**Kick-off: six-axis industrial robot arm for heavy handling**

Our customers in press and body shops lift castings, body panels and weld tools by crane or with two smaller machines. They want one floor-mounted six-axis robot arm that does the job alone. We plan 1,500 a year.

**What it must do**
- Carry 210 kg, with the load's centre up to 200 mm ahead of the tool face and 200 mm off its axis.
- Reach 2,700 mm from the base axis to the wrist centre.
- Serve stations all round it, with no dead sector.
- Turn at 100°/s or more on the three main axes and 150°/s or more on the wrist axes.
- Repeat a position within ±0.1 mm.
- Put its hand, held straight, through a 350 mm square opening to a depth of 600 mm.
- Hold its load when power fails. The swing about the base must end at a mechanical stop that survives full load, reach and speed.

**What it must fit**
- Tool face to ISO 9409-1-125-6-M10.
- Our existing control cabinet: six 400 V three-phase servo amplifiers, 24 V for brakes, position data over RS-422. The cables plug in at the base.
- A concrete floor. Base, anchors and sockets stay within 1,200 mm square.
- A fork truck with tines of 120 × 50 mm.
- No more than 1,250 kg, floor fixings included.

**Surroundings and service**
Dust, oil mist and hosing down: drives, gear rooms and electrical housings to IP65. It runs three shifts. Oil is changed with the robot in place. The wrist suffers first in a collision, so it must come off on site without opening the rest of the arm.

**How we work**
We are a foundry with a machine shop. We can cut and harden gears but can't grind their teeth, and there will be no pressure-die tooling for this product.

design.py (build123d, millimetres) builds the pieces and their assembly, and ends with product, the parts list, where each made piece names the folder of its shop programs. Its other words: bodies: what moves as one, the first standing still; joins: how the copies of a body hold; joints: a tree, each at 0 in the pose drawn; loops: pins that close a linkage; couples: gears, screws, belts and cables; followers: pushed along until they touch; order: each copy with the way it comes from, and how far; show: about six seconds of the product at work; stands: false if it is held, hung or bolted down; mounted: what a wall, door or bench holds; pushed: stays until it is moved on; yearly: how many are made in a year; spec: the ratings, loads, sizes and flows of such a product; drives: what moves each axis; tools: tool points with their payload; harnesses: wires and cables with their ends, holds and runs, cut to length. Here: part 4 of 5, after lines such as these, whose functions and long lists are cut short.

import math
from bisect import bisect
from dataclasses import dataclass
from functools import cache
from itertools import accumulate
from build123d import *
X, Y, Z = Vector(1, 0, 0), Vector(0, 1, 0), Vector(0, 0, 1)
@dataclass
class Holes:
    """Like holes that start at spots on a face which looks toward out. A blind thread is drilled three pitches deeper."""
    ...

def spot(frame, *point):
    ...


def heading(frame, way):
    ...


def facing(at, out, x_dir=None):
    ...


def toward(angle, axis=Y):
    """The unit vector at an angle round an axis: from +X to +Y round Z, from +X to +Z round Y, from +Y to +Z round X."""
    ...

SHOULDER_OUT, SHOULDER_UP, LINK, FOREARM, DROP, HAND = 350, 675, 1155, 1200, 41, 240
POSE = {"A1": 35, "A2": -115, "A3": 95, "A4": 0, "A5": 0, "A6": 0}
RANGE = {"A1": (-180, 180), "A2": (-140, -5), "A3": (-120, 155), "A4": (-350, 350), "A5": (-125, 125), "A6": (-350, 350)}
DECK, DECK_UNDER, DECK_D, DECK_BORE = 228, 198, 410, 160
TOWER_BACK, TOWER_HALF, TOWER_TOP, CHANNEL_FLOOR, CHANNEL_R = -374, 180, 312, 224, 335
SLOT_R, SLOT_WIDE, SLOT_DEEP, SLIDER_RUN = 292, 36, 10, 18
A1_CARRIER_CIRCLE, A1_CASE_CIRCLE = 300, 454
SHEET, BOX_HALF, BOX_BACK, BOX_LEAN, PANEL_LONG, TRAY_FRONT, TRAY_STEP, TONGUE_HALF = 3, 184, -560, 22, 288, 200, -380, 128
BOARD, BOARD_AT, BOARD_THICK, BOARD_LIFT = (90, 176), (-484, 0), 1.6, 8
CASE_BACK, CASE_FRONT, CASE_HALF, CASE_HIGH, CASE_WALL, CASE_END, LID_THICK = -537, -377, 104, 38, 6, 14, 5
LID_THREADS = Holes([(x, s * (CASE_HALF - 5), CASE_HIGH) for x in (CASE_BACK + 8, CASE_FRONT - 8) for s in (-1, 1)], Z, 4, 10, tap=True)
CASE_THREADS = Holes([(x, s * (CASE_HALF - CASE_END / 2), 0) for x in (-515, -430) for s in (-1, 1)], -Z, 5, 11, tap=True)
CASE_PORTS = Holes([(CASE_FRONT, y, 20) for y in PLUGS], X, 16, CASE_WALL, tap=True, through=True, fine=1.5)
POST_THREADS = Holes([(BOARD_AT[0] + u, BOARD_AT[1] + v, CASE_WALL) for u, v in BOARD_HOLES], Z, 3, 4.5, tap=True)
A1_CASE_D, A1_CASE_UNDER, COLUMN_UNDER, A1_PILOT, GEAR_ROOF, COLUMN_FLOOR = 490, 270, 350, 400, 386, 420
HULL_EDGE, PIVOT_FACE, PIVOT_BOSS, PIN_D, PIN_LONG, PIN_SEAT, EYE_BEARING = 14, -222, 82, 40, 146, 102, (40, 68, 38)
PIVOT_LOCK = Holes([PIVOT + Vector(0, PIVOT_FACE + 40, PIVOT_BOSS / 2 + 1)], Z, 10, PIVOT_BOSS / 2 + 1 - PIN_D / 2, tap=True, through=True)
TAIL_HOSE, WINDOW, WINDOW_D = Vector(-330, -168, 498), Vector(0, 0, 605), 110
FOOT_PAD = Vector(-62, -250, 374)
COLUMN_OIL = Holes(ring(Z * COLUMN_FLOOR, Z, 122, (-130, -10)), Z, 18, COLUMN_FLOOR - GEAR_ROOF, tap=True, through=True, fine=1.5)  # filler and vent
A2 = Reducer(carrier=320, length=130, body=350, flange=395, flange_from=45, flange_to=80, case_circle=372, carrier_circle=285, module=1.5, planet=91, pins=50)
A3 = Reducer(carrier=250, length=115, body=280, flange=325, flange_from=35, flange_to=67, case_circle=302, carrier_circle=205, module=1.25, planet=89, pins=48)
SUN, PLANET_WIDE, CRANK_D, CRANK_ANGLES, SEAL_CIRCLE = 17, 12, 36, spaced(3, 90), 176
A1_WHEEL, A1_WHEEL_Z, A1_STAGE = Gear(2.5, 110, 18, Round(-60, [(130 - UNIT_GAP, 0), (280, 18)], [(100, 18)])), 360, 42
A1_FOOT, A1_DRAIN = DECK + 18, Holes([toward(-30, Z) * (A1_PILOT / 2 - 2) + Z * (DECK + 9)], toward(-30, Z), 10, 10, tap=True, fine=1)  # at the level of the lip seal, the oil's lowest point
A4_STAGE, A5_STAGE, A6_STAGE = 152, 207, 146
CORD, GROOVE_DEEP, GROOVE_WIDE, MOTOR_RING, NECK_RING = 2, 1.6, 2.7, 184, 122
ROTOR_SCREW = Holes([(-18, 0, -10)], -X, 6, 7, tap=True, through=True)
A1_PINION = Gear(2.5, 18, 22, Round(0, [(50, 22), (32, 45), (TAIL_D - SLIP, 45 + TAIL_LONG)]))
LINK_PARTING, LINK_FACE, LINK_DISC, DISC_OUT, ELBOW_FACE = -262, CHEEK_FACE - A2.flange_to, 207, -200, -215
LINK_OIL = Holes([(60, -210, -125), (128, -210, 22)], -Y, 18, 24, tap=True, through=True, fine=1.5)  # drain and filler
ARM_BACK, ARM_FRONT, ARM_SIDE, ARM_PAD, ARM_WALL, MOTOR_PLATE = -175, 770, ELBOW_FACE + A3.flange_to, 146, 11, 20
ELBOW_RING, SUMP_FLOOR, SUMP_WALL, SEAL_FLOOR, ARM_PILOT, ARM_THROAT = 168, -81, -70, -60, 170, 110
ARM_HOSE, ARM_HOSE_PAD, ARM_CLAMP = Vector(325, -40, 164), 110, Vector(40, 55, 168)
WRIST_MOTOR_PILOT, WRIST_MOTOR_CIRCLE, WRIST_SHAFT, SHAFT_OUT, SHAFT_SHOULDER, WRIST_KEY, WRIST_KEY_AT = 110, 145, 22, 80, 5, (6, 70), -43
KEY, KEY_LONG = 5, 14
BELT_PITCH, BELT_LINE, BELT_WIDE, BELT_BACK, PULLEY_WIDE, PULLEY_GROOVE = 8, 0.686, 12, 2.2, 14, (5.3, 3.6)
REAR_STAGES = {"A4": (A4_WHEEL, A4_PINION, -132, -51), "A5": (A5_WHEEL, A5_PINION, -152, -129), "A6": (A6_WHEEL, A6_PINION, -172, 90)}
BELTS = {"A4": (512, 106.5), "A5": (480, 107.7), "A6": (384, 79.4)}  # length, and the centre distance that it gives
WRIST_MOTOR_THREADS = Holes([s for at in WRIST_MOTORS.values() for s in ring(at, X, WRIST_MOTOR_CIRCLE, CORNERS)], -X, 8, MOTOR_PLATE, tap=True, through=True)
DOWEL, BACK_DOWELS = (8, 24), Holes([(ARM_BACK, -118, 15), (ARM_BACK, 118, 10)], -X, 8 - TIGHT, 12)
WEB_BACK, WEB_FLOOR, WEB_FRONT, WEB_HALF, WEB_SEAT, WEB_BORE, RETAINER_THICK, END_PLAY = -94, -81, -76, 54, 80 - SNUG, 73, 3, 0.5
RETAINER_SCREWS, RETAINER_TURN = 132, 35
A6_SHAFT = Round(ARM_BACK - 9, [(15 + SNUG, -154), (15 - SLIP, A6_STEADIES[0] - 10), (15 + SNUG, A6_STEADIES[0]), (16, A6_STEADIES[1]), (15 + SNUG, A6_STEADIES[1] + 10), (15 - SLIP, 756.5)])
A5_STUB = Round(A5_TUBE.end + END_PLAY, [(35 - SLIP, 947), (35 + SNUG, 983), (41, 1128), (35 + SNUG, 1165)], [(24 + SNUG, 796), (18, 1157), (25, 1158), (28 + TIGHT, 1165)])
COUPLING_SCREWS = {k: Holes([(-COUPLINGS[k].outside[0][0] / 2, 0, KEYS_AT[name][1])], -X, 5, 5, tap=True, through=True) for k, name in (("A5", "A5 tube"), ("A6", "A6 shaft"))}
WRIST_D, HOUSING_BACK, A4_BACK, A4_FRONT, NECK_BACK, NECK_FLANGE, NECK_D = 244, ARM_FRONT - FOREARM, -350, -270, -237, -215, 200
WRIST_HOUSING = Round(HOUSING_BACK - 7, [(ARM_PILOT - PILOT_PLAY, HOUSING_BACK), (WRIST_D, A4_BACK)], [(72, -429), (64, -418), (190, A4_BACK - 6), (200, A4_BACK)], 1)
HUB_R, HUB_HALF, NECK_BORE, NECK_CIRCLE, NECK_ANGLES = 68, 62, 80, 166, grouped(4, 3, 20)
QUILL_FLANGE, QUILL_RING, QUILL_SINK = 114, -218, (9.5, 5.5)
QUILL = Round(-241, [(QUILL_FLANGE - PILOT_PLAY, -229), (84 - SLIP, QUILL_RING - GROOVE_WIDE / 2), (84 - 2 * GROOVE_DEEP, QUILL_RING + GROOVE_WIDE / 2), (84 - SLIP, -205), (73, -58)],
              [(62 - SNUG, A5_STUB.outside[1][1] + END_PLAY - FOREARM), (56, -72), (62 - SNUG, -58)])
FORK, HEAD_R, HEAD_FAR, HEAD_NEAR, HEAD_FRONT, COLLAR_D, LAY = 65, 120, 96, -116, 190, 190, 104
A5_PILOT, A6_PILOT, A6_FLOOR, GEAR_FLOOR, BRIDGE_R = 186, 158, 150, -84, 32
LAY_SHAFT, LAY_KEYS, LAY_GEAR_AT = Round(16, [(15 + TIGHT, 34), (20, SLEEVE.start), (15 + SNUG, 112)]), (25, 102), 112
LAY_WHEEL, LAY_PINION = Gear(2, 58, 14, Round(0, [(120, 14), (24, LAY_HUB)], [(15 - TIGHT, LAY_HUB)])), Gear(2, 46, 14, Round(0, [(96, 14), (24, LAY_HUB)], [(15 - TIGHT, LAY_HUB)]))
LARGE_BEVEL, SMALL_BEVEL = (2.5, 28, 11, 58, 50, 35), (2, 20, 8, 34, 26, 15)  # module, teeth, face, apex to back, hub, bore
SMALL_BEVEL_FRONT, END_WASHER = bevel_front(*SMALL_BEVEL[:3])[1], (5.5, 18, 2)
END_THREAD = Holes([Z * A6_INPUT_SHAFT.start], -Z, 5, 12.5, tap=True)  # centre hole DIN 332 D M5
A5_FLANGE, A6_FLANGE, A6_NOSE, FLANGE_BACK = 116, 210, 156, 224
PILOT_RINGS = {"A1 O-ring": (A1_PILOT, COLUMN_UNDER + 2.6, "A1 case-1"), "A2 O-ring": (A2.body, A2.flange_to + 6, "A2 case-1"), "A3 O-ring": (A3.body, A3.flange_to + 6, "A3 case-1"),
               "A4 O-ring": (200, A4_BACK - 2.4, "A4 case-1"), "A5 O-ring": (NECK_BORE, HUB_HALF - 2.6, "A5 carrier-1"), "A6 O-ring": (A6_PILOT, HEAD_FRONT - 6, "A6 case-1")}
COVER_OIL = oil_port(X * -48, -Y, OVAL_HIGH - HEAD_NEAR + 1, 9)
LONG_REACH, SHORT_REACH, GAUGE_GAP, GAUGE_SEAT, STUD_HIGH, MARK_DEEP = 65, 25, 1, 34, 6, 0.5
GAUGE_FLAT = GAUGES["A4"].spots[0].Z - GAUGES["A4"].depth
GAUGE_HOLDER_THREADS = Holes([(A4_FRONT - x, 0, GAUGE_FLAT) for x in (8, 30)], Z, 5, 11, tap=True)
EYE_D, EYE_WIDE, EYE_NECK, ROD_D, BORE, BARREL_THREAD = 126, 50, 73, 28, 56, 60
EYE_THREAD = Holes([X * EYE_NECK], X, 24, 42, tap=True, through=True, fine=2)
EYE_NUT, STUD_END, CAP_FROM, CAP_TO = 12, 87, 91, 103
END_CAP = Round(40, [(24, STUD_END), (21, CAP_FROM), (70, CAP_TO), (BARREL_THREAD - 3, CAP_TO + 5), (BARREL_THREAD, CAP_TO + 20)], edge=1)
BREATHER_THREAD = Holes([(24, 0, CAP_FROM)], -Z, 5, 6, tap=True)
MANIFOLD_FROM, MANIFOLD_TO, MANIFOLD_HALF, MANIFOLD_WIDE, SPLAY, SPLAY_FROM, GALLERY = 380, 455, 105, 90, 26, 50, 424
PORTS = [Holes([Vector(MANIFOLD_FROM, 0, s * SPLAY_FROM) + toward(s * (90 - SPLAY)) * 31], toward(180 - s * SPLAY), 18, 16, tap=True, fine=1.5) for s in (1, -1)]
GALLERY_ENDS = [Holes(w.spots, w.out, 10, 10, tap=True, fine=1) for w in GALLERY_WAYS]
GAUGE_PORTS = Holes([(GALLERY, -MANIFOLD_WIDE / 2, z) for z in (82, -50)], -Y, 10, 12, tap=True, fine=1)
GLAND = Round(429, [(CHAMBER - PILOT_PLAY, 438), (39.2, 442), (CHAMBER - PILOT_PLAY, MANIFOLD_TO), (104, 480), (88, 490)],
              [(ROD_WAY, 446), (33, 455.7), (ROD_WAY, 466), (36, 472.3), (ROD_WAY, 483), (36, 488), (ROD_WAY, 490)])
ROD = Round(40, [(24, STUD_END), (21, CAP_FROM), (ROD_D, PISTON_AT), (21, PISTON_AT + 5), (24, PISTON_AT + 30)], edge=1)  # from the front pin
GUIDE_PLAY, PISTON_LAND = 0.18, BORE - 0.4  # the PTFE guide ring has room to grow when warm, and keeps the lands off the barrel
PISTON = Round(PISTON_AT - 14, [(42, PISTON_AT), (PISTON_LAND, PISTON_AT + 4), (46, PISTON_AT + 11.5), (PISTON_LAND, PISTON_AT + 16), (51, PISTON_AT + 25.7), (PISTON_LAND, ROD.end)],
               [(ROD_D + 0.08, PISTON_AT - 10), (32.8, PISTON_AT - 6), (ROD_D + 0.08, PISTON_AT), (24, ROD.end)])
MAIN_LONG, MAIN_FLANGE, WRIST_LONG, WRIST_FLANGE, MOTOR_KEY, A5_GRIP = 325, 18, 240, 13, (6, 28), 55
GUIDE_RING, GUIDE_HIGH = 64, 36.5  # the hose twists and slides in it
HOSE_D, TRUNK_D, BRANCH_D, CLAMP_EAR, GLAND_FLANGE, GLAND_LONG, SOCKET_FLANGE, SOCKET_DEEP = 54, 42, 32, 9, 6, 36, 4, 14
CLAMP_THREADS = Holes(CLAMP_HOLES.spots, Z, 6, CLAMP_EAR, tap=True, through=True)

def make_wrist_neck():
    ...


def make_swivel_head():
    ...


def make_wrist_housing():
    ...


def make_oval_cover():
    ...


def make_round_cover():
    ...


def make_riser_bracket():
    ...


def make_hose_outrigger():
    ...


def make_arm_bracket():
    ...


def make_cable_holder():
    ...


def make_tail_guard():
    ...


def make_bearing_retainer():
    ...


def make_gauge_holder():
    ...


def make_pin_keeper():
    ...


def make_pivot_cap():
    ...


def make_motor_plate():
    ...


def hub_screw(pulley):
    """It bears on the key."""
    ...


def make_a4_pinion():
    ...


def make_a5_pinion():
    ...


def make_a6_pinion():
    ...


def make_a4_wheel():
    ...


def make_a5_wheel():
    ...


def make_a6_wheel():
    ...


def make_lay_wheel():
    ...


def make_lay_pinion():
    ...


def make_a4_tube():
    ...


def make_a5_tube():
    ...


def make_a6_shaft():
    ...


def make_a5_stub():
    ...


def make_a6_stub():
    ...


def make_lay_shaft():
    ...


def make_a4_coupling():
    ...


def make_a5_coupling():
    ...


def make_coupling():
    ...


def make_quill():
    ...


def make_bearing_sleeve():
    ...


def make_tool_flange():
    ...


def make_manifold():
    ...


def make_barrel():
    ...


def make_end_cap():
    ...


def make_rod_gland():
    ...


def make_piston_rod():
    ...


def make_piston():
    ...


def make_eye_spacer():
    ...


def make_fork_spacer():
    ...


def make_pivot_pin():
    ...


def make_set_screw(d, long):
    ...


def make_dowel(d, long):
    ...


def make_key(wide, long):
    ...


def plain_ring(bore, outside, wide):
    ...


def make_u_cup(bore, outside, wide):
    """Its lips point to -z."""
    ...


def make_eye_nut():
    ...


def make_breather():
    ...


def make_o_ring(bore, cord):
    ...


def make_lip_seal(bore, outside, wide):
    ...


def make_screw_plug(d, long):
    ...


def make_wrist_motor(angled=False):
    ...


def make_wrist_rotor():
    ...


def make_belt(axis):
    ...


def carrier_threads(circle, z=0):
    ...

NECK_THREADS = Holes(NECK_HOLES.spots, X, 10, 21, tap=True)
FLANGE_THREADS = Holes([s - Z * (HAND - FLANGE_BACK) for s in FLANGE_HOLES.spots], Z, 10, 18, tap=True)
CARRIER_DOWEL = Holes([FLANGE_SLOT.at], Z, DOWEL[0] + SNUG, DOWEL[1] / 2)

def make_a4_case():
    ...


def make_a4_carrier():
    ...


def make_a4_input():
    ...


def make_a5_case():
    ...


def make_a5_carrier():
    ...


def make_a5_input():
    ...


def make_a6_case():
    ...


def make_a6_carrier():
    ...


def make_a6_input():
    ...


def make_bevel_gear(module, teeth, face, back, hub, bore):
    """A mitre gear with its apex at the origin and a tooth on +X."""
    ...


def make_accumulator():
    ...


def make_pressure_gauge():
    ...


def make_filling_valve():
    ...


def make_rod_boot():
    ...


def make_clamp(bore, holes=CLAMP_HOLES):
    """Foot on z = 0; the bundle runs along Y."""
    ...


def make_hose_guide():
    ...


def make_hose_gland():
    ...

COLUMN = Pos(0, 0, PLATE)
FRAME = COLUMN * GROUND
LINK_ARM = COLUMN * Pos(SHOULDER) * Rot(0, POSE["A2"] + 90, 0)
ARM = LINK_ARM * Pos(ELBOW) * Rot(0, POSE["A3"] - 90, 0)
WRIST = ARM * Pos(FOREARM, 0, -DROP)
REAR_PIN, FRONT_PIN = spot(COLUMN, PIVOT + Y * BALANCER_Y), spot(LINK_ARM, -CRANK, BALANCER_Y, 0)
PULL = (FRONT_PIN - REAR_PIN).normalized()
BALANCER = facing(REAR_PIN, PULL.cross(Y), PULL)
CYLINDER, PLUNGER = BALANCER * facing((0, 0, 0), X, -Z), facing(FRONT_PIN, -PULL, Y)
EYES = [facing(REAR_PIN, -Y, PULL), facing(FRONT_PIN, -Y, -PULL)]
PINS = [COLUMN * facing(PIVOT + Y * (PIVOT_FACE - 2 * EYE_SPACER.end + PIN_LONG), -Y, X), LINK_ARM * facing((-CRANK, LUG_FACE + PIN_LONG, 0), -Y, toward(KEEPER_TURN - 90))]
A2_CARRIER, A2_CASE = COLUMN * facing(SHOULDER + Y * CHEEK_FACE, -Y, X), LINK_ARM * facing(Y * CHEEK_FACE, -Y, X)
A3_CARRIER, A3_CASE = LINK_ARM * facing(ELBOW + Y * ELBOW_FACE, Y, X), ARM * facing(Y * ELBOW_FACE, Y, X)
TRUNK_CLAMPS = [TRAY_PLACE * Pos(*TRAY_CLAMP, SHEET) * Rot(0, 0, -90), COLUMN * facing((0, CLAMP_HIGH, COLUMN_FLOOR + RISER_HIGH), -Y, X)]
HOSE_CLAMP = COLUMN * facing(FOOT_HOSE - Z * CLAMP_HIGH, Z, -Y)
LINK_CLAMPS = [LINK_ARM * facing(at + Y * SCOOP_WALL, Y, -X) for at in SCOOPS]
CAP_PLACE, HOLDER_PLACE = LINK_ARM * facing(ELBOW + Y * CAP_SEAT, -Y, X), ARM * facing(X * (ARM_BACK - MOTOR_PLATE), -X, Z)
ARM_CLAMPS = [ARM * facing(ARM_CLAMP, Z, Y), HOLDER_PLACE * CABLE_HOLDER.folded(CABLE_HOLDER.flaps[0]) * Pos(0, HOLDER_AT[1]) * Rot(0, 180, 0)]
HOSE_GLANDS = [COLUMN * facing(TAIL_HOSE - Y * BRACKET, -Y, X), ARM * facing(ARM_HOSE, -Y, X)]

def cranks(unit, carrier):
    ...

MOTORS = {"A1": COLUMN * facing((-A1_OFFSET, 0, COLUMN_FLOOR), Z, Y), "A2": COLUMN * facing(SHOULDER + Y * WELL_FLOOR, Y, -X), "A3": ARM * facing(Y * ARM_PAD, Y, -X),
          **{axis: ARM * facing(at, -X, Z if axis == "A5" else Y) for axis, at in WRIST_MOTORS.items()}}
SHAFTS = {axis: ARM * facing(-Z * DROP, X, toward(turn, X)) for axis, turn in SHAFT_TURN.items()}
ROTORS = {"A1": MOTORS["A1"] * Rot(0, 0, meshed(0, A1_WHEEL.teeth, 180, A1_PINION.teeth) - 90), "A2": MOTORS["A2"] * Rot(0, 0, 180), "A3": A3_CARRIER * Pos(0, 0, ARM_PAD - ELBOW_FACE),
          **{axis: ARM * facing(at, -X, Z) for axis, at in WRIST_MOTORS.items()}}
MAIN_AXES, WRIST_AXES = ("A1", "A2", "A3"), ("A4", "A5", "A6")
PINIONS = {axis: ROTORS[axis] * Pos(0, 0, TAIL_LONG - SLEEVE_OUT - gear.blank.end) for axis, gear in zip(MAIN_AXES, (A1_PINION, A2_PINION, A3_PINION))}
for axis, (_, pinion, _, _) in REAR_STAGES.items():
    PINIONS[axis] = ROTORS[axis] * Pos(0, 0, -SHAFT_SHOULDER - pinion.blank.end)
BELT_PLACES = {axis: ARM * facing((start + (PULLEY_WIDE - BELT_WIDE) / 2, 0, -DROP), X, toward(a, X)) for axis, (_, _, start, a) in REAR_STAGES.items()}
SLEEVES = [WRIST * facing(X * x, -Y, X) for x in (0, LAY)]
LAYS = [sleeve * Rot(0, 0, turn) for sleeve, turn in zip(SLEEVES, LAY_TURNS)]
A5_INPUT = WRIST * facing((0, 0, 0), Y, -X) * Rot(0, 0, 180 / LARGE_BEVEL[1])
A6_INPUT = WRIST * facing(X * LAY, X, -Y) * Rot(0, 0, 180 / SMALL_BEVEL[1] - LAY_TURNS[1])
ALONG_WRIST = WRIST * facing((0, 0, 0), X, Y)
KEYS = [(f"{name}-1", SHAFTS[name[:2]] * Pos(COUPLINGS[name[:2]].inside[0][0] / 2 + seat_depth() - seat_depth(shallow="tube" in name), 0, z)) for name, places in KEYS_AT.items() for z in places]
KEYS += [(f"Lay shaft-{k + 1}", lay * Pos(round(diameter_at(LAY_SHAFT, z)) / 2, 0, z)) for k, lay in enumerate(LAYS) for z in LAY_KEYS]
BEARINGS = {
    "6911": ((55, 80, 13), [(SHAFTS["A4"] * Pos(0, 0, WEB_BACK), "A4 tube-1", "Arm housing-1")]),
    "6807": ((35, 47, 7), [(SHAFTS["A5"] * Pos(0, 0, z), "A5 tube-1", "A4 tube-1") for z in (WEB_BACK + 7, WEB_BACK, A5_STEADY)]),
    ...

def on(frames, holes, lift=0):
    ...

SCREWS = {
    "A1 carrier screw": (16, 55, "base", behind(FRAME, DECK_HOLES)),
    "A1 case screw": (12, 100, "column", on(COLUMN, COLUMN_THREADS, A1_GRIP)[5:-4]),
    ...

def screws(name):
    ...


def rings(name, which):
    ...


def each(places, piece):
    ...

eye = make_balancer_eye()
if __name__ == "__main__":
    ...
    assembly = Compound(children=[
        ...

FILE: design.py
        *each(on(FRAME, A1_DRAIN) + on(WRIST, COVER_OIL), make_screw_plug(10, 8)),  # Drain plug
        *each(on(COLUMN, COLUMN_OIL) + on(LINK_ARM, LINK_OIL), make_screw_plug(18, 12)),  # Oil plug
        ARM * make_motor_plate(),  # Motor plate-1
        *each([MOTORS["A4"], MOTORS["A6"]], make_wrist_motor()),  # Wrist motor
        *each([ROTORS["A4"], ROTORS["A6"]], make_wrist_rotor()),  # Wrist rotor
        MOTORS["A5"] * make_wrist_motor(angled=True),  # A5 motor-1
        ROTORS["A5"] * make_wrist_rotor(),  # A5 rotor-1
        PINIONS["A4"] * make_a4_pinion(),  # A4 pinion-1
        PINIONS["A5"] * make_a5_pinion(),  # A5 pinion-1
        PINIONS["A6"] * make_a6_pinion(),  # A6 pinion-1
        *each([ROTORS[a] * Pos(WRIST_SHAFT / 2, 0, WRIST_KEY_AT) for a in WRIST_AXES], make_key(*WRIST_KEY)),  # Wrist motor key
        *each([on(PINIONS[a], hub_screw(REAR_STAGES[a][1]), -0.5)[0] for a in WRIST_AXES], make_set_screw(5, 6)),  # Pinion set screw
        *each(on(ARM, WRIST_MOTOR_THREADS, WRIST_FLANGE), plain_ring(8.4, 16, 1.6)),  # Wrist motor washer
        BELT_PLACES["A4"] * make_belt("A4"),  # A4 belt-1
        BELT_PLACES["A5"] * make_belt("A5"),  # A5 belt-1
        BELT_PLACES["A6"] * make_belt("A6"),  # A6 belt-1
        ARM * facing((WEB_BACK, 0, -DROP), -X, toward(RETAINER_TURN, X)) * make_bearing_retainer(),  # Bearing retainer-1
        *each(on(ARM, BACK_DOWELS, -BACK_DOWELS.depth) + on(ALONG_WRIST, CARRIER_DOWEL, -CARRIER_DOWEL.depth), make_dowel(*DOWEL)),  # Dowel
        SHAFTS["A4"] * Pos(0, 0, REAR_STAGES["A4"][2]) * make_a4_wheel(),  # A4 wheel-1
        SHAFTS["A5"] * Pos(0, 0, REAR_STAGES["A5"][2]) * make_a5_wheel(),  # A5 wheel-1
        SHAFTS["A6"] * Pos(0, 0, REAR_STAGES["A6"][2]) * make_a6_wheel(),  # A6 wheel-1
        SHAFTS["A4"] * make_a4_tube(),  # A4 tube-1
        SHAFTS["A5"] * make_a5_tube(),  # A5 tube-1
        SHAFTS["A6"] * make_a6_shaft(),  # A6 shaft-1
        SHAFTS["A5"] * make_a5_stub(),  # A5 stub-1
        SHAFTS["A6"] * make_a6_stub(),  # A6 stub-1
        SHAFTS["A6"] * make_coupling(),  # Coupling-1
        SHAFTS["A5"] * make_a5_coupling(),  # A5 coupling-1
        SHAFTS["A4"] * make_a4_coupling(),  # A4 coupling-1
        *each([on(SHAFTS[a], holes, -0.4)[0] for a, holes in COUPLING_SCREWS.items()], make_set_screw(5, 6)),  # Coupling set screw
        SHAFTS["A6"] * Pos(0, 0, A5_STUB.end) * plain_ring(15.1, 21, 1),  # Bevel shim-1
        *each([place for _, place in KEYS], make_key(KEY, KEY_LONG)),  # Key
        WRIST * make_wrist_housing(),  # Wrist housing-1
        ALONG_WRIST * Pos(0, 0, WRIST_HOUSING.start) * make_lip_seal(55, 72, 8),  # A4 seal-1
        ARM * facing(Y * SEAL_FLOOR, -Y) * make_lip_seal(24, 42, 7),  # A3 seal-1
        SLEEVES[0] * Pos(0, 0, HUB_HALF) * Rot(180, 0, 0) * make_lip_seal(50, 72, 7),  # A5 seal-1
        ALONG_WRIST * Pos(0, 0, QUILL.start) * make_lip_seal(35, 62, 7),  # Quill seal-1
        SHAFTS["A5"] * Pos(0, 0, A5_STUB.start + 1) * make_lip_seal(15, 24.1, 7),  # Stub seal-1
        ALONG_WRIST * Pos(0, 0, QUILL_RING) * make_o_ring(80, CORD),  # Quill O-ring-1
        WRIST * make_a4_case(),  # A4 case-1
        WRIST * Pos(0, 0, GAUGE_FLAT) * make_gauge_holder(),  # Gauge holder-1
        WRIST * make_a4_carrier(),  # A4 carrier-1
        ALONG_WRIST * make_a4_input(),  # A4 input-1
        WRIST * make_wrist_neck(),  # Wrist neck-1
        ALONG_WRIST * make_quill(),  # Quill-1
        *each([WRIST * facing((0, 0, 0), -X, Y), A5_INPUT], make_bevel_gear(*LARGE_BEVEL)),  # Large bevel
        *each([WRIST * facing((0, 0, 0), -X, -Y), *LAYS, A6_INPUT], make_bevel_gear(*SMALL_BEVEL)),  # Small bevel
        WRIST * make_swivel_head(),  # Swivel head-1
        WRIST * make_a5_case(),  # A5 case-1
        WRIST * make_a5_carrier(),  # A5 carrier-1
        A5_INPUT * make_a5_input(),  # A5 input-1
        WRIST * facing((0, 0, 0), Y, X) * make_round_cover(),  # Round cover-1
        *each(SLEEVES, make_bearing_sleeve()),  # Bearing sleeve
        *each(LAYS, make_lay_shaft()),  # Lay shaft
        LAYS[0] * Pos(0, 0, LAY_GEAR_AT) * Rot(180, 0, 0) * make_lay_wheel(),  # Lay wheel-1
        LAYS[1] * Pos(0, 0, LAY_GEAR_AT) * Rot(180, 0, 0) * make_lay_pinion(),  # Lay pinion-1
        WRIST * make_oval_cover(),  # Oval cover-1
        WRIST * make_a6_case(),  # A6 case-1
        ALONG_WRIST * make_a6_carrier(),  # A6 carrier-1
        A6_INPUT * make_a6_input(),  # A6 input-1
        A6_INPUT * facing(Z * SMALL_BEVEL_FRONT, -Z) * plain_ring(*END_WASHER),  # Bevel end washer-1
        ALONG_WRIST * make_tool_flange(),  # Tool flange-1
        EYES[0] * eye,  # Rear eye-1
        EYES[1] * eye,  # Rod eye-1
        *each([facing(REAR_PIN, way) for way in (Y, -Y)], make_eye_spacer()),  # Eye spacer
        *each([facing(FRONT_PIN, way) for way in (Y, -Y)], make_fork_spacer()),  # Fork spacer
        on(COLUMN, PIVOT_LOCK, -0.4)[0] * make_set_screw(10, 25),  # Pin set screw-1
        *each(PINS, make_pivot_pin()),  # Pivot pin
        PINS[0] * Pos(0, 0, PIN_LONG) * make_pivot_cap(),  # Pivot cap-1
        PINS[1] * Pos(0, 0, PIN_LONG) * Rot(0, 0, 90) * make_pin_keeper(),  # Pin keeper-1
        CYLINDER * make_end_cap(),  # End cap-1
        CYLINDER * make_barrel(),  # Barrel-1
        BALANCER * make_manifold(),  # Manifold-1
        CYLINDER * make_rod_gland(),  # Rod gland-1
        CYLINDER * make_rod_boot(),  # Rod boot-1
        CYLINDER * Pos(0, 0, GLAND.outside[0][1] + 2) * make_o_ring(38.6, 3),  # Gland seal-1
        CYLINDER * Pos(0, 0, GLAND.inside[0][1] + 0.1) * plain_ring(ROD_D + 0.04, 33, 9.5),  # Rod guide ring-1
        CYLINDER * Pos(0, 0, GLAND.inside[2][1] + 0.5) * make_u_cup(ROD_D, 36, 5.8),  # Rod seal-1
        CYLINDER * Pos(0, 0, GLAND.inside[4][1]) * make_lip_seal(ROD_D, 36, 5),  # Rod wiper-1
        on(CYLINDER, BREATHER_THREAD)[0] * make_breather(),  # Breather-1
        *each([frame * Pos(0, 0, EYE_NECK) * Rot(0, 0, 30) for frame in (CYLINDER, PLUNGER)], make_eye_nut()),  # Eye nut
        PLUNGER * make_piston_rod(),  # Piston rod-1
        PLUNGER * make_piston(),  # Piston-1
        PLUNGER * Pos(0, 0, PISTON.outside[1][1] + 0.5) * make_u_cup(46, BORE, 7),  # Piston seal-1
        PLUNGER * Pos(0, 0, PISTON.outside[3][1] + 0.1) * plain_ring(51, BORE - GUIDE_PLAY, 9.5),  # Piston guide ring-1
        PLUNGER * Pos(0, 0, PISTON.inside[0][1] + 2) * make_o_ring(27.4, 3),  # Thread seal-1
        *each([on(BALANCER, port)[0] for port in PORTS], make_accumulator()),  # Accumulator
        *each([on(BALANCER, end)[0] for end in GALLERY_ENDS], make_screw_plug(10, 8)),  # Gallery plug
        on(BALANCER, GAUGE_PORTS)[0] * make_pressure_gauge(),  # Pressure gauge-1
        on(BALANCER, GAUGE_PORTS)[1] * make_filling_valve(),  # Filling valve-1
        COLUMN * Pos(0, 0, COLUMN_FLOOR) * make_riser_bracket(),  # Riser bracket-1
        COLUMN * facing(FOOT_PAD, -Y, X) * make_hose_outrigger(),  # Hose outrigger-1
        COLUMN * facing(TAIL_HOSE, -Y, X) * make_tail_guard(),  # Tail guard-1
        ARM * Pos(ARM_HOSE.X, 0, ARM_HOSE_PAD) * make_arm_bracket(),  # Arm bracket-1
        *each(TRUNK_CLAMPS, make_clamp(TRUNK_D)),  # Trunk clamp
        HOSE_CLAMP * make_clamp(HOSE_D),  # Hose clamp-1
        LINK_CLAMPS[0] * make_clamp(HOSE_D, CLAMP_THREADS),  # Link clamp-1
        LINK_CLAMPS[1] * make_hose_guide(),  # Hose guide-1
        HOLDER_PLACE * make_cable_holder(),  # Cable holder-1
        *each(ARM_CLAMPS, make_clamp(BRANCH_D)),  # Arm clamp
        *each(HOSE_GLANDS, make_hose_gland()),  # Hose gland
        *rings("6911", 0),  # 6911 inner ring
        *rings("6911", 1),  # 6911 outer ring
        *rings("6807", 0),  # 6807 inner ring
        *rings("6807", 1),  # 6807 outer ring
        *rings("Tail", 0),  # Tail inner ring
        *rings("Tail", 1),  # Tail outer ring
        *rings("6902", 0),  # 6902 inner ring
        *rings("6902", 1),  # 6902 outer ring
        *rings("6007", 0),  # 6007 inner ring
        *rings("6007", 1),  # 6007 outer ring
        *rings("6802", 0),  # 6802 inner ring
        *rings("6802", 1),  # 6802 outer ring
        *rings("Nose", 0),  # Nose inner ring
        *rings("Nose", 1),  # Nose outer ring
        *rings("6910", 0),  # 6910 inner ring
        *rings("6910", 1),  # 6910 outer ring
        *rings("6002", 0),  # 6002 inner ring
        *rings("6002", 1),  # 6002 outer ring
        *rings("Eye", 0),  # Eye inner ring
        *rings("Eye", 1),  # Eye outer ring
        *screws("A1 carrier screw"),  # A1 carrier screw
        *screws("A1 case screw"),  # A1 case screw
        *screws("Dog screw"),  # Dog screw
        *screws("A2 carrier screw"),  # A2 carrier screw
        *screws("A2 case screw"),  # A2 case screw
        *screws("A3 carrier screw"),  # A3 carrier screw
        *screws("A3 case screw"),  # A3 case screw
        *screws("A1 motor screw"),  # A1 motor screw
        *screws("A2 motor screw"),  # A2 motor screw
        *screws("A3 motor screw"),  # A3 motor screw
        *screws("Motor plate screw"),  # Motor plate screw
        *screws("Holder screw"),  # Holder screw
        *screws("Holder clamp screw"),  # Holder clamp screw
        *screws("Wrist motor screw"),  # Wrist motor screw
        *screws("Retainer screw"),  # Retainer screw
        *screws("Gauge holder screw"),  # Gauge holder screw
        *screws("Quill screw"),  # Quill screw
        *screws("Wrist screw"),  # Wrist screw
        *screws("Neck screw"),  # Neck screw
        *screws("A5 carrier screw"),  # A5 carrier screw
        *screws("A5 case screw"),  # A5 case screw
        *screws("A6 case screw"),  # A6 case screw
        *screws("Bevel end screw"),  # Bevel end screw
        *screws("Sleeve screw"),  # Sleeve screw
        *screws("Oval cover screw"),  # Oval cover screw
        *screws("Flange screw"),  # Flange screw
        *screws("Rod gland screw"),  # Rod gland screw
        *screws("Pivot cap screw"),  # Pivot cap screw
        *screws("Keeper screw"),  # Keeper screw
        *screws("Elbow cap screw"),  # Elbow cap screw
        *screws("Hood screw"),  # Hood screw
        *screws("Tray screw"),  # Tray screw
        *screws("Socket screw"),  # Socket screw
        *screws("Board screw"),  # Board screw
        *screws("Lid screw"),  # Lid screw
        *screws("Case screw"),  # Case screw
        *screws("Tray clamp screw"),  # Tray clamp screw
        *screws("Riser screw"),  # Riser screw
        *screws("Riser clamp screw"),  # Riser clamp screw
        *screws("Tail gland screw"),  # Tail gland screw
        *screws("Outrigger screw"),  # Outrigger screw
        *screws("Outrigger clamp screw"),  # Outrigger clamp screw
        *screws("Link clamp screw"),  # Link clamp screw
        *screws("Arm bracket screw"),  # Arm bracket screw
        *screws("Arm gland screw"),  # Arm gland screw
        *screws("Arm clamp screw"),  # Arm clamp screw
    ])

# ---------------------------------------------------------------- pieces
ORANGE, BLACK, GREY = "#ff6400 paint", "#2c2c2c paint", "#9a9a9a paint"
IRON, LIGHT_CAST, GEAR_STEEL, MILD, C45, ALLOY, S355 = "ductile iron", "aluminium A356", "case-hardening steel 16MnCr5", "mild steel S235", "steel C45", "alloy steel 42CrMo4", "structural steel S355"
MADE = {
    "Base frame": (IRON, BLACK), "Floor plate": (MILD, BLACK), "Connector tray": (MILD, BLACK), "Box hood": (MILD, BLACK), "Resolver board": ("FR4", "green plastic"),
    "Stop slider": (ALLOY, "blackened steel"), "Stop buffer": ("aluminium 6063-T6", "aluminium"), "Stop cover": (S355, BLACK), "Stop dog": (ALLOY, ORANGE),
    "Rotating column": (IRON, ORANGE), "Cable tube": (S355, "steel"), "Link arm": (IRON, ORANGE),
    "Elbow cap": ("aluminium 5052-H32", ORANGE), "Arm housing": (LIGHT_CAST, ORANGE), "Motor plate": ("aluminium 6061-T6", ORANGE),
    **{name: (GEAR_STEEL, "steel") for name in ("A1 pinion", "A2 pinion", "A3 pinion", "Lay wheel", "Lay pinion")}, **{f"{a} {name}": (C45, "steel") for a in WRIST_AXES for name in ("pinion", "wheel")},
    "A4 tube": (S355, "steel"), "A5 tube": (S355, "steel"), **{name: (C45, "steel") for name in ("A6 shaft", "A5 stub", "A6 stub", "A4 coupling", "A5 coupling", "Coupling", "Quill", "Bearing sleeve", "Lay shaft", "Eye spacer", "Fork spacer")},
    "Zero stud": ("stainless steel 303", "stainless steel"), "Gauge cap": ("acetal (POM)", "black plastic"),
    "Wrist neck": (IRON, ORANGE), **{name: (LIGHT_CAST, ORANGE) for name in ("Wrist housing", "Swivel head", "Round cover", "Oval cover")},
    "Tool flange": (ALLOY, "blackened steel"), "Pivot pin": (ALLOY, "steel"), "End cap": (C45, BLACK), "Barrel": (S355, BLACK), "Manifold": (S355, BLACK),
    "Rod gland": (IRON, BLACK), "Piston rod": (ALLOY, "chrome"), "Piston": (IRON, "cast iron"),
    **{name: (MILD, BLACK) for name in ("Pivot cap", "Pin keeper", "Riser bracket", "Tail guard", "Cable holder", "Bearing retainer", "Gauge holder")}, "Hose outrigger": (MILD, GREY), "Arm bracket": (MILD, GREY),
}
MAIN_MOTOR = "AC servo motor 400 V 5.5 kW, 28 Nm and 18 A at stall, 5400 rpm at most in field weakening, flange 190, keyed hollow shaft with seal, with resolver, thermistor and 24 V holding brake of 55 Nm"
WRIST_MOTOR = "AC servo motor 400 V 2.5 kW, 9 Nm and 10 A at stall, 7200 rpm at most, flange 126, keyed shaft 22 x 80, with resolver, thermistor and 24 V holding brake"
BOARD_CASE = "die-cast aluminium enclosure 208 x 160 x 43, IP66"
REDUCERS = {"A1": "hollow cycloidal reducer 5600 Nm 42:1 with main bearings and centre gear", "A2": "cycloidal reducer 7000 Nm, 50 pins, with main bearings and seal",
            "A3": "cycloidal reducer 5000 Nm, 48 pins, with main bearings and seal", "A4": "hollow cycloidal reducer 1500 Nm 152:1 with main bearings, output seal and hollow shaft seal",
            "A5": "cycloidal reducer 1400 Nm 207:1 with main bearings and seal", "A6": "cycloidal reducer 800 Nm 146:1 with main bearings and seal"}

# The bearings in the dry arm have shields that don't touch; those of the wrist are open and run in its oil.
BEARING_KINDS = {"Eye": "sealed cylindrical roller bearing SL04 5008-PP, 40x68x38", "Tail": "ball bearing 6002-ZZ C3", "6911": "ball bearing 6911-ZZ C3, 8500 rpm",
                 "6807": "ball bearing 6807-ZZ C3, 14000 rpm", "6902": "ball bearing 6902-ZZ C3, 26000 rpm", "Nose": "open ball bearing 6902 C3"}


def bought(name, material="steel", finish=None, **more):
    return {"bought": name, "material": material, "finish": finish or material, **more}


def stud(d, pitch, long):
    return [{"male": True, "d": d, "pitch": pitch, "from": [0, 0, 0], "to": [0, 0, -long]}]


pieces = {
    **{name: {"folder": name.lower().replace(" ", "_"), "material": material, "finish": finish} for name, (material, finish) in MADE.items()},
    "Rear eye": {"folder": "balancer_eye", "material": IRON, "finish": BLACK, "threads": EYE_THREAD.threads()},
    "Rod eye": {"folder": "balancer_eye", "material": IRON, "finish": "#978dc4 paint", "threads": EYE_THREAD.threads()},
    **{name: {"bought": f"ISO4762 M{d}x{long}"} for name, (d, long, _, _) in SCREWS.items()},
    # The anchors are resin studs that go on 170 deep into the concrete; only what stands above the floor is drawn
    "Anchor": {"bought": "ROD M20x60", "hosted": True}, "Anchor washer": {"bought": "ISO7089 M20"}, "Anchor nut": {"bought": "ISO4032 M20"}, "Locating pin": {"bought": "ISO2338 20x70"},
    "Base washer": {"bought": "ISO7089 M24"}, "Base bolt": {"bought": "ISO4017 M24x55"}, "Earth screw": {"bought": "ISO4762 M6x16"}, "Link earth screw": {"bought": "ISO4762 M6x10"},
    "Board post": bought("hexagon spacer M3 x 8, male and female", "brass", threads=stud(3, 0.5, SHEET) + Holes([Z * BOARD_LIFT], Z, 3, 6).threads()),
    "Key": bought("parallel key DIN 6885 A 5x5x14"), "Pinion key": bought("parallel key DIN 6885 A 6x6x28"), "Wrist motor key": bought("parallel key DIN 6885 A 6x6x70"),
    "Wrist motor washer": {"bought": "ISO7089 M8"}, "Dowel": {"bought": "ISO2338 8x24"}, "Stop dowel": {"bought": "ISO2338 16x30"},
    **{f"{axis} belt": bought(f"timing belt {long}-8M-{BELT_WIDE}, carbon cord", "rubber CR", "black rubber") for axis, (long, _) in BELTS.items()},
    **{f"{name} {which} ring": bought(BEARING_KINDS.get(name, f"open ball bearing {name} C3")) for name in BEARINGS for which in ("inner", "outer")},
    "Main motor": bought(MAIN_MOTOR, finish=BLACK, grams=18000), "Main rotor": bought(MAIN_MOTOR, grams=8000, threads=ROTOR_SCREW.threads()),
    "Wrist motor": bought(WRIST_MOTOR, finish=BLACK, grams=8000), "Wrist rotor": bought(WRIST_MOTOR, grams=2800),
    "A5 motor": bought(WRIST_MOTOR + ", angled sockets", finish=BLACK, grams=8000), "A5 rotor": bought(WRIST_MOTOR + ", angled sockets", grams=2800),
    "A1 carrier": bought(REDUCERS["A1"], grams=68000, threads=carrier_threads(A1_CARRIER_CIRCLE, DECK).threads() + A1_DRAIN.threads()),
    "A1 case": bought(REDUCERS["A1"], finish=ORANGE, grams=44000), "A1 centre gear": bought(REDUCERS["A1"], grams=8000),
    "A2 carrier": bought(REDUCERS["A2"], grams=58000, threads=carrier_threads(A2.carrier_circle).threads()),
    "A2 case": bought(REDUCERS["A2"], finish=ORANGE, grams=19000), "A2 crank": bought(REDUCERS["A2"], grams=2300),
    "A3 carrier": bought(REDUCERS["A3"], grams=32000, threads=carrier_threads(A3.carrier_circle).threads()),
    "A3 case": bought(REDUCERS["A3"], finish=ORANGE, grams=12500), "A3 crank": bought(REDUCERS["A3"], grams=1700),
    "A4 case": bought(REDUCERS["A4"], finish=ORANGE, grams=9500, threads=GAUGE_HOLDER_THREADS.threads()), "A4 carrier": bought(REDUCERS["A4"], finish=ORANGE, grams=14000, threads=NECK_THREADS.threads()), "A4 input": bought(REDUCERS["A4"], grams=3000),
    "A5 case": bought(REDUCERS["A5"], finish=ORANGE, grams=6500), "A5 carrier": bought(REDUCERS["A5"], grams=7000), "A5 input": bought(REDUCERS["A5"], grams=1500),
    "A6 case": bought(REDUCERS["A6"], finish=ORANGE, grams=4200), "A6 carrier": bought(REDUCERS["A6"], grams=4800, threads=FLANGE_THREADS.threads()), "A6 input": bought(REDUCERS["A6"], grams=370, threads=END_THREAD.threads()),
    "Large bevel": bought("hardened mitre bevel gear, module 2.5, 28 teeth, bore 35"), "Small bevel": bought("hardened mitre bevel gear, module 2, 20 teeth, bore 15"),
    "Bevel end washer": bought("washer ISO 7094 M5, 5.5x18x2"),
    **{f"{axis} seal": bought(f"shaft lip seal {size} FKM", "rubber FKM", "black rubber") for axis, size in (
        ("A1", "88x110x12"), ("A3", "24x42x7"), ("A4", "55x72x8"), ("A5", "50x72x7"), ("Quill", "35x62x7"), ("Stub", "15x24x7"))},
    "Carrier O-ring": {"bought": "ORING 172x4"}, "Gland seal": {"bought": "ORING 38.6x3"}, "Eye nut": {"bought": "ISO4035 M24x2"}, "Pin set screw": {"bought": "ISO4026 M10x25"},
    **{name: bought(kind, "TPU", "blue plastic") for name, kind in (("Rod seal", "polyurethane U-cup rod seal 28x36x5.8, 400 bar"), ("Piston seal", "polyurethane U-cup piston seal 56x46x7, 400 bar"), ("Rod wiper", "polyurethane wiper seal 28x36x5"))},
    **{name: bought(f"slit guide ring {size}, PTFE with bronze", "PTFE", "brown plastic") for name, size in (("Rod guide ring", "28x33x9.5"), ("Piston guide ring", "56x51x9.5"))},
    "Breather": bought("sintered bronze breather filter M5", "brass", threads=stud(5, 0.8, 4)),
    "Buffer": bought("rubber buffer 40 x 20 with M10 stud", "rubber NR", "black rubber", threads=stud(10, 1.5, 12)),
    **{name: bought(f"zeroing gauge cartridge M8 with sprung pin and cap, reach {reach}", threads=stud(8, 1.25, 9)) for name, reach in (("Gauge cartridge", LONG_REACH), ("Short gauge", SHORT_REACH))},
    "Cap stud": {"bought": "ISO4026 M8x20"}, "Drain plug": bought("magnetic screw plug DIN 908 M10x1 with seal", threads=stud(10, 1, 8)),
    "Oil plug": bought("magnetic screw plug DIN 908 M18x1.5 with seal", threads=stud(18, 1.5, 12)), "Gallery plug": bought("screw plug DIN 908 M10x1 with seal", threads=stud(10, 1, 8)),
    "Accumulator": bought("diaphragm accumulator 0.75 l 350 bar, M18x1.5 with captive seal to ISO 9974-2", finish=BLACK, grams=3900, threads=stud(18, 1.5, 12)),
    "Pressure gauge": bought("pressure gauge 63 mm 400 bar, M10x1 at the back with captive seal to ISO 9974-2", "stainless steel 304", grams=220, threads=stud(10, 1, 8)),
    "Filling valve": bought("filling and test coupling 630 bar M10x1 with captive seal to ISO 9974-2", finish="brass", threads=stud(10, 1, 8)),
    "Rotor set screw": {"bought": "ISO4026 M6x8"}, "Pinion set screw": {"bought": "ISO4026 M5x6"}, "Coupling set screw": {"bought": "ISO4026 M5x6"}, "Bevel shim": bought("shim ring DIN 988 15x21x1"),
    "Thread seal": {"bought": "ORING 27.4x3"}, "Motor O-ring": {"bought": "ORING 182x2"}, "Neck O-ring": {"bought": "ORING 120x2"}, "Quill O-ring": {"bought": "ORING 80x2"},
    **{name: {"bought": f"ORING {d - 2 * CORD}x{CORD}"} for name, (d, _, _) in PILOT_RINGS.items()},
    "Taper plug": bought("taper screw plug DIN 906 M10x1 with thread sealant", threads=stud(10, 1, 8)), "Socket nut": {"bought": "ISO10511 M4"}, "Tray clamp nut": {"bought": "ISO7040 M6"},
    "Window grommet": bought("split rubber grommet 110 x 27", "rubber NBR", "black rubber"), "Edge guard": bought("rubber edge guard for 3 mm sheet", "rubber NBR", "black rubber"),
    "Tray edge guard": bought("self-gripping rubber edge guard for 3 mm sheet, 10 deep", "rubber NBR", "black rubber"),
    "Rod boot": bought("ribbed rod boot 88 x 28", "rubber NBR", "black rubber"),
    **{name: bought(f"hinged cable clamp {size} mm", "PA6", "black plastic") for name, size in (("Trunk clamp", TRUNK_D), ("Hose clamp", HOSE_D), ("Arm clamp", BRANCH_D))},
    "Link clamp": bought(f"hinged cable clamp {HOSE_D} mm with M6 inserts", "PA6", "black plastic", threads=CLAMP_THREADS.threads()),
    "Hose guide": bought(f"hinged guide ring {GUIDE_RING} mm with M6 inserts", "PA6", "black plastic", threads=CLAMP_THREADS.threads()),
    "Hose gland": bought("hinged two-part flanged conduit gland with strain relief, 54 mm", "PA6", "black plastic"),
    "Motor socket": bought("modular heavy-duty bulkhead connector 24 B with gasket, IP65, 9 contacts 70 A 1000 V, 6 contacts 16 A and earth", "aluminium", GREY, grams=520),
    "Wrist socket": bought("modular heavy-duty bulkhead connector 24 B with gasket, IP65, 9 contacts 40 A 690 V, 6 contacts 16 A and earth", "aluminium", GREY, grams=420),
    "Socket shell": bought("rear housing 24 B with gasket, earth terminal and screen-clamping gland M40 for three cables, IP65", "aluminium", GREY, grams=330),

    "Board case": bought(BOARD_CASE, "aluminium", GREY, threads=[t for holes in (LID_THREADS, CASE_THREADS, CASE_PORTS, POST_THREADS) for t in holes.threads()]),
    "Case lid": bought("lid of the " + BOARD_CASE, "aluminium", GREY), "Lid gasket": bought("lid gasket 208 x 160", "silicone", "black rubber"),
    "Case socket": bought("screened M12 panel socket with O-ring, 8 contacts, M16x1.5, IP67", "brass", "nickel", grams=20, threads=stud(16, 1.5, CASE_WALL + 2)),
    "Data socket": bought("screened M23 flange connector with gasket and potted lead, 6 contacts, IP67", "brass", "nickel", grams=70),
}
for name, male, d, start, end in (("End cap", True, 24, END_CAP.start, STUD_END), ("End cap", True, BARREL_THREAD, CAP_TO + 5, END_CAP.end), ("Barrel", False, BARREL_THREAD, CAP_TO, END_CAP.end + 1.5),
                                  ("Piston rod", True, 24, ROD.start, STUD_END), ("Piston rod", True, 24, ROD.outside[-2][1], ROD.end), ("Piston", False, 24, PISTON.inside[-2][1], PISTON.end)):
    pieces[name].setdefault("threads", []).append({"male": male, "d": d, "pitch": 2, "from": [0, 0, start], "to": [0, 0, end]})


# ---------------------------------------------------------------- bodies and joins
def one(*names):
    return [name if name[-1].isdigit() and "-" in name[-3:] else f"{name}-1" for name in names]


def every(name, count):
    return [f"{name}-{k + 1}" for k in range(count)]


bodies = {
    "base": one("Base frame", "A1 carrier"),
    "slider": one("Stop slider-1", "Stop slider-2", "Stop buffer"),
    "column": one("Rotating column", "A1 case", "Stop dog", "Cable tube", "Window grommet", "Main motor-1", "Main motor-2", "A2 carrier", "Carrier O-ring-2", "Pivot pin-1", "Pivot cap", *every("Eye spacer", 2), "Riser bracket", "Trunk clamp-2",
                  "Hose outrigger", "Hose clamp-1", "Tail guard", "Hose gland-1", "Gauge cartridge-1", "Zero stud-1", "Pin set screw", "Oil plug-1", "Oil plug-2"),
    "link arm": one("Link arm", "A2 case", "A3 carrier", "Carrier O-ring-3", *every("Elbow cap", 2), "Pivot pin-2", "Pin keeper", "Link clamp", "Hose guide", "Link earth screw", "Edge guard", "Buffer-1", "Buffer-2",
                    "Oil plug-3", "Oil plug-4", "Gauge cartridge-2", "Gauge cartridge-3", *every("Fork spacer", 2)),
    "arm": one("Arm housing", "A3 case", "A3 seal", "Main motor-3", "Motor plate", "Wrist motor-1", "Wrist motor-2", "A5 motor", "Wrist housing", "A4 seal", "A4 case", "Arm bracket", "Hose gland-2",
               "Arm clamp-1", "Arm clamp-2", "Cable holder", "Buffer-3", "Buffer-4", "Zero stud-2", "Gauge holder", "Short gauge-1", "Gauge cap", "Cap stud",
               "Bearing retainer", "Dowel-1", "Dowel-2", "A4 belt", "A5 belt", "A6 belt", *every("Wrist motor washer", 12)),
    "neck": one("Wrist neck", "A4 carrier", "Quill", "Quill seal", "Quill O-ring", "A5 seal", "A5 carrier", "Zero stud-3"),
    "head": one("Swivel head", "A5 case", "Round cover", "Oval cover", "Bearing sleeve-1", "Bearing sleeve-2", "A6 case", "Short gauge-2", "Drain plug-2"),
    "flange": one("Tool flange", "A6 carrier", "Dowel-3"),
    "cylinder": one("Barrel", "Rear eye", "End cap", "Manifold", "Rod gland", "Rod boot", "Gland seal", "Rod seal", "Rod guide ring", "Rod wiper", "Breather", "Eye nut-1",
                    "Pressure gauge", "Filling valve") + every("Accumulator", 2) + every("Gallery plug", 2),
    "rod": one("Piston rod", "Rod eye", "Piston", "Piston seal", "Piston guide ring", "Thread seal", "Eye nut-2"),
    **{f"A{k} motor": one(f"Main rotor-{k}", f"Pinion key-{k}", f"A{k} pinion", f"Rotor set screw-{k}") for k in (1, 2, 3)},
    "A4 motor": one("Wrist rotor-1", "A4 pinion", "Wrist motor key-1", "Pinion set screw-1"), "A5 motor": one("A5 rotor", "A5 pinion", "Wrist motor key-2", "Pinion set screw-2"),
    "A6 motor": one("Wrist rotor-2", "A6 pinion", "Wrist motor key-3", "Pinion set screw-3"),
    "A1 centre gear": one("A1 centre gear"),
    **{f"{axis} crank {k}": [f"{axis} crank-{k}"] for axis in ("A2", "A3") for k in (1, 2, 3)},
    "A4 shaft": one("A4 tube", "A4 input", "A4 wheel", "A4 coupling"),
    "A5 shaft": one("A5 tube", "A5 stub", "A5 wheel", "A5 coupling", "Coupling set screw-1", "Stub seal", "Large bevel-1"),
    "A6 shaft": one("A6 shaft", "A6 stub", "A6 wheel", "Coupling", "Coupling set screw-2", "Bevel shim", "Small bevel-1"),
    "A5 input": one("A5 input", "Large bevel-2"),
    "first lay shaft": one("Lay shaft-1", "Small bevel-2", "Lay wheel"),
    "second lay shaft": one("Lay shaft-2", "Small bevel-3", "Lay pinion"),
    "A6 input": one("A6 input", "Small bevel-4", "Bevel end washer"),
}
PRESSED = [*((f"Stop slider-{k}", "Stop buffer") for k in (1, 2)), *((f"Stop dowel-{k}", "Base frame") for k in (1, 2)),
           ("Locating pin-1", "Floor plate-2"), ("Locating pin-2", "Floor plate-4"), ("A1 seal", "A1 carrier"), ("A3 seal", "Arm housing"), ("A4 seal", "Wrist housing"),
           ("Cable tube", "Rotating column"), ("Window grommet", "Rotating column"), ("A4 wheel", "A4 tube"), ("A5 wheel", "A5 tube"), ("A6 wheel", "A6 shaft"),
           ("A4 coupling", "A4 tube"), ("A5 seal", "Wrist neck"), ("Quill seal", "Quill"), ("Stub seal", "A5 stub"),
           ("Dowel-1", "Arm housing"), ("Dowel-2", "Arm housing"), ("Zero stud-1", "Rotating column"), ("Zero stud-2", "Arm housing"), ("Zero stud-3", "Wrist neck"),
           ("Large bevel-1", "A5 stub"), ("Large bevel-2", "A5 input"), ("Small bevel-1", "A6 stub"), ("Small bevel-2", "Lay shaft-1"), ("Small bevel-3", "Lay shaft-2"),
           ("Lay wheel", "Lay shaft-1"), ("Lay pinion", "Lay shaft-2"), ("Rod boot", "Rod gland")]
SNAPPED = [("Edge guard", "Elbow cap-1"), ("Tray edge guard", "Connector tray"), ("Rod guide ring", "Rod gland"), ("Piston guide ring", "Piston")]
SLIDING_RINGS = [("6807", "outer"), ("6902", "outer"), ("6802", "outer"), ("Nose", "outer"), ("Tail", "outer"), ("Eye", "inner")]
joins = [[*one(*pair), "press"] for pair in PRESSED] + [[*one(*pair), "snap"] for pair in SNAPPED] + [["Barrel-1", "Manifold-1", "weld"]]


def body_of(copy):
    return next(copies for copies in bodies.values() if copy in copies)


for name, (_, _, body, places) in SCREWS.items():
    bodies[body] += every(name, len(places))
for name, (_, _, host) in PILOT_RINGS.items():
    body_of(host).append(f"{name}-1")
for name, hosts in (("Motor O-ring", ("column", "column", "arm")), ("Neck O-ring", ["neck"]), ("Taper plug", ["arm"] * 4 + ["neck"] * 2 + ["head"] * 2)):
    for k, body in enumerate(hosts, 1):
        bodies[body].append(f"{name}-{k}")
for k, (host, _) in enumerate(KEYS):
    body_of(host).append(f"Key-{k + 1}")
for name, (_, copies) in BEARINGS.items():
    for k, (_, *hosts) in enumerate(copies):
        for which, host in zip(("inner", "outer"), hosts):
            body_of(host).append(f"{name} {which} ring-{k + 1}")
            if (name, which) not in SLIDING_RINGS:
                joins.append([f"{name} {which} ring-{k + 1}", host, "press"])

# ---------------------------------------------------------------- joints, gearing and drives
FORWARD, ARM_UP, CENTRE = heading(ARM, X), heading(ARM, Z), WRIST.position


def hinge(name, base, at, axis, moves=None):
    joint = {"name": name, "type": "hinge", "on": base, "moves": moves or name, "at": at, "axis": axis}
    return {**joint, "range": [end - POSE[name] for end in RANGE[name]]} if name in RANGE else joint


def geared(follows, drive, ratio, *between, **more):
    return {"follows": follows, "drive": drive, "ratio": ratio, "between": one(*between), **more}


joints = [
    hinge("A1", "base", spot(COLUMN, Z * A1_CASE_UNDER), Z, "column"), hinge("A2", "column", spot(LINK_ARM, Y * LINK_FACE), Y, "link arm"), hinge("A3", "link arm", spot(ARM, Y * ARM_SIDE), Y, "arm"),
    hinge("A4", "arm", spot(WRIST, X * A4_FRONT), FORWARD, "neck"), hinge("A5", "neck", CENTRE, Y, "head"), hinge("A6", "head", spot(WRIST, X * A6_FLANGE), FORWARD, "flange"),
    {**hinge("slider", "base", spot(COLUMN, Z * CHANNEL_FLOOR), Z), "range": [-SLIDER_RUN, SLIDER_RUN]},
    hinge("cylinder", "column", REAR_PIN, Y),
    {"name": "rod", "type": "slide", "on": "cylinder", "moves": "rod", "at": spot(BALANCER, X * MANIFOLD_TO), "axis": PULL, "range": [-22, 229]},
    hinge("A1 centre gear", "base", spot(COLUMN, Z * A1_WHEEL_Z), Z),
    *(hinge(f"{axis} motor", body, MOTORS[axis].position, way) for axis, body, way in (("A1", "column", Z), ("A2", "column", Y), ("A3", "arm", Y), *((a, "arm", FORWARD) for a in WRIST_AXES))),
    *(hinge(f"{axis} crank {k + 1}", body, place.position, Y) for axis, body, places in (("A2", "column", cranks(A2, A2_CARRIER)), ("A3", "link arm", cranks(A3, A3_CARRIER))) for k, place in enumerate(places)),
    hinge("A4 shaft", "arm", spot(WRIST, X * A4_BACK), FORWARD), hinge("A5 shaft", "neck", spot(WRIST, X * QUILL.end), FORWARD), hinge("A6 shaft", "arm", spot(SHAFTS["A6"], Z * (ARM_BACK + A6_SHAFT.start) / 2), FORWARD),
    hinge("A5 input", "neck", spot(WRIST, Y * HEAD_FAR), Y), hinge("A6 input", "head", spot(WRIST, X * A6_FLOOR), FORWARD),
    *(hinge(name, "head", spot(sleeve, Z * FORK), Y) for name, sleeve in zip(("first lay shaft", "second lay shaft"), SLEEVES)),
]
# The wrist's shafts pass through the axes before them: the A5 motor truly follows A5 shaft + A4, and the A6 shaft is A4 - A5 - first lay shaft; each has one driver here
# The A1 and A3 motors ride on the link that they turn, and that turn is folded into their ratios
couples = [
    geared("A1 centre gear", "A1", A1_STAGE + 1, "A1 centre gear", "A1 case", unit=True),
    geared("A1 motor", "A1 centre gear", -A1_WHEEL.teeth / A1_PINION.teeth * A1_STAGE / (A1_STAGE + 1), "A1 pinion", "A1 centre gear"),
    geared("A2 crank 1", "A2", A2.pins, "A2 crank-1", "A2 case", unit=True),
    geared("A2 motor", "A2 crank 1", -A2.planet / SUN, "A2 pinion", "A2 crank-1"),
    *(geared(f"A2 crank {k}", "A2 motor", -SUN / A2.planet, f"A2 crank-{k}", "A2 pinion") for k in (2, 3)),
    *(geared(f"A3 crank {k}", "A3", A3.pins, f"A3 crank-{k}", "A3 case", unit=True) for k in (1, 2, 3)),
    geared("A3 motor", "A3 crank 1", -A3.planet / SUN - 1 / A3.pins, "A3 pinion", "A3 crank-1"),
    geared("A4 shaft", "A4", -A4_STAGE, "A4 input", "A4 carrier", unit=True),
    geared("A5 input", "A5", A5_STAGE, "A5 input", "A5 case", unit=True),
    geared("A5 shaft", "A5 input", 1, "Large bevel-1", "Large bevel-2"),
    geared("A6 input", "A6", -A6_STAGE, "A6 input", "A6 carrier", unit=True),
    geared("second lay shaft", "A6 input", 1, "Small bevel-3", "Small bevel-4"),
    geared("first lay shaft", "second lay shaft", -LAY_PINION.teeth / LAY_WHEEL.teeth, "Lay wheel", "Lay pinion"),
    geared("A6 shaft", "first lay shaft", -1, "Small bevel-1", "Small bevel-2"),
    *(geared(f"{axis} motor", f"{axis} shaft", w.teeth / p.teeth, f"{axis} pinion", f"{axis} wheel", belt=f"{axis} belt-1") for axis, (w, p, _, _) in REAR_STAGES.items()),
]
# The balancer gives up to 7400 Nm, which leaves A2 at most 5100 Nm of weight and payload.
# ratios 257, 268, 252, 223, 248 and 154; the torques are the lesser of the reducer's and of the motor's at 80 %
drives = [{"joint": axis, "by": one(*by), "rated": rated, "peak": peak, "speed": speed, "brake": True, **more} for axis, by, rated, peak, speed, more in (
    ("A1", ("Main motor-1", "Main rotor-1"), 5600, 14000, 123, {}), ("A2", ("Main motor-2", "Main rotor-2"), 6000, 15000, 115, {}), ("A3", ("Main motor-3", "Main rotor-3"), 5000, 12500, 112, {}),
    ("A4", ("Wrist motor-1", "Wrist rotor-1"), 1500, 3700, 179, {}), ("A5", ("A5 motor", "A5 rotor"), 1400, 3400, 172, {"with": "A4"}), ("A6", ("Wrist motor-2", "Wrist rotor-2"), 800, 1900, 219, {"with": "A5"}))]


# ---------------------------------------------------------------- order of assembly
def put(names, way=None, travel=0):
    copies = [name if name[0] == "@" else one(name)[0] for name in ([names] if isinstance(names, str) else names)]
    return {"put": copies, "from": way, "travel": travel} if travel else {"put": copies}


def screw_in(name):
    _, long, _, places = SCREWS[name]
    return put(every(name, len(places)), heading(places[0], Z), long + 2)


def unit(name, steps, way, travel):
    """Built aside, then fitted."""
    return [{"group": name, "steps": steps}, put(f"@{name}", way, travel)]


def keys_in(host, which=slice(None)):
    return put([f"Key-{k + 1}" for k, key in enumerate(KEYS) if key[0] == one(host)[0]][which], heading(dict(KEYS)[one(host)[0]], X), 6)


def bearing_in(name, k, way, travel):
    return put([f"{name} inner ring-{k}", f"{name} outer ring-{k}"], way, travel)


def main_motor_in(k, travel):
    out = heading(MOTORS[f"A{k}"], Z)
    pinion = unit(f"A{k} input shaft", [put(f"A{k} pinion"), put(f"Pinion key-{k}", heading(ROTORS[f"A{k}"], X), 8)], -out, 50)
    return [*unit(f"A{k} drive", [put([f"Main motor-{k}", f"Main rotor-{k}"]), put(f"Motor O-ring-{k}", -out, 25), *pinion, put(f"Rotor set screw-{k}", heading(ROTORS[f"A{k}"], -X), 10)], out, travel), screw_in(f"A{k} motor screw")]


def lay_shaft_in(k, gear):
    steps = [put(f"Lay shaft-{k}"), bearing_in("6002", 2 * k - 1, -Y, 70), put(f"Bearing sleeve-{k}", -Y, 70), bearing_in("6002", 2 * k, -Y, 40), keys_in(f"Lay shaft-{k}"), put(f"Small bevel-{k + 1}", Y, 30),
             put(gear, -Y, 30)]
    return unit(f"lay shaft {k}", steps, -Y, 110)


BACKWARD, REARWARD, BALANCER_UP = -FORWARD, heading(FRAME, -X), heading(BALANCER, Z)
order = [
    put("Base frame"), put("Carrier O-ring-1", Z, 20), put(every("Stop dowel", 2), Z, 30),
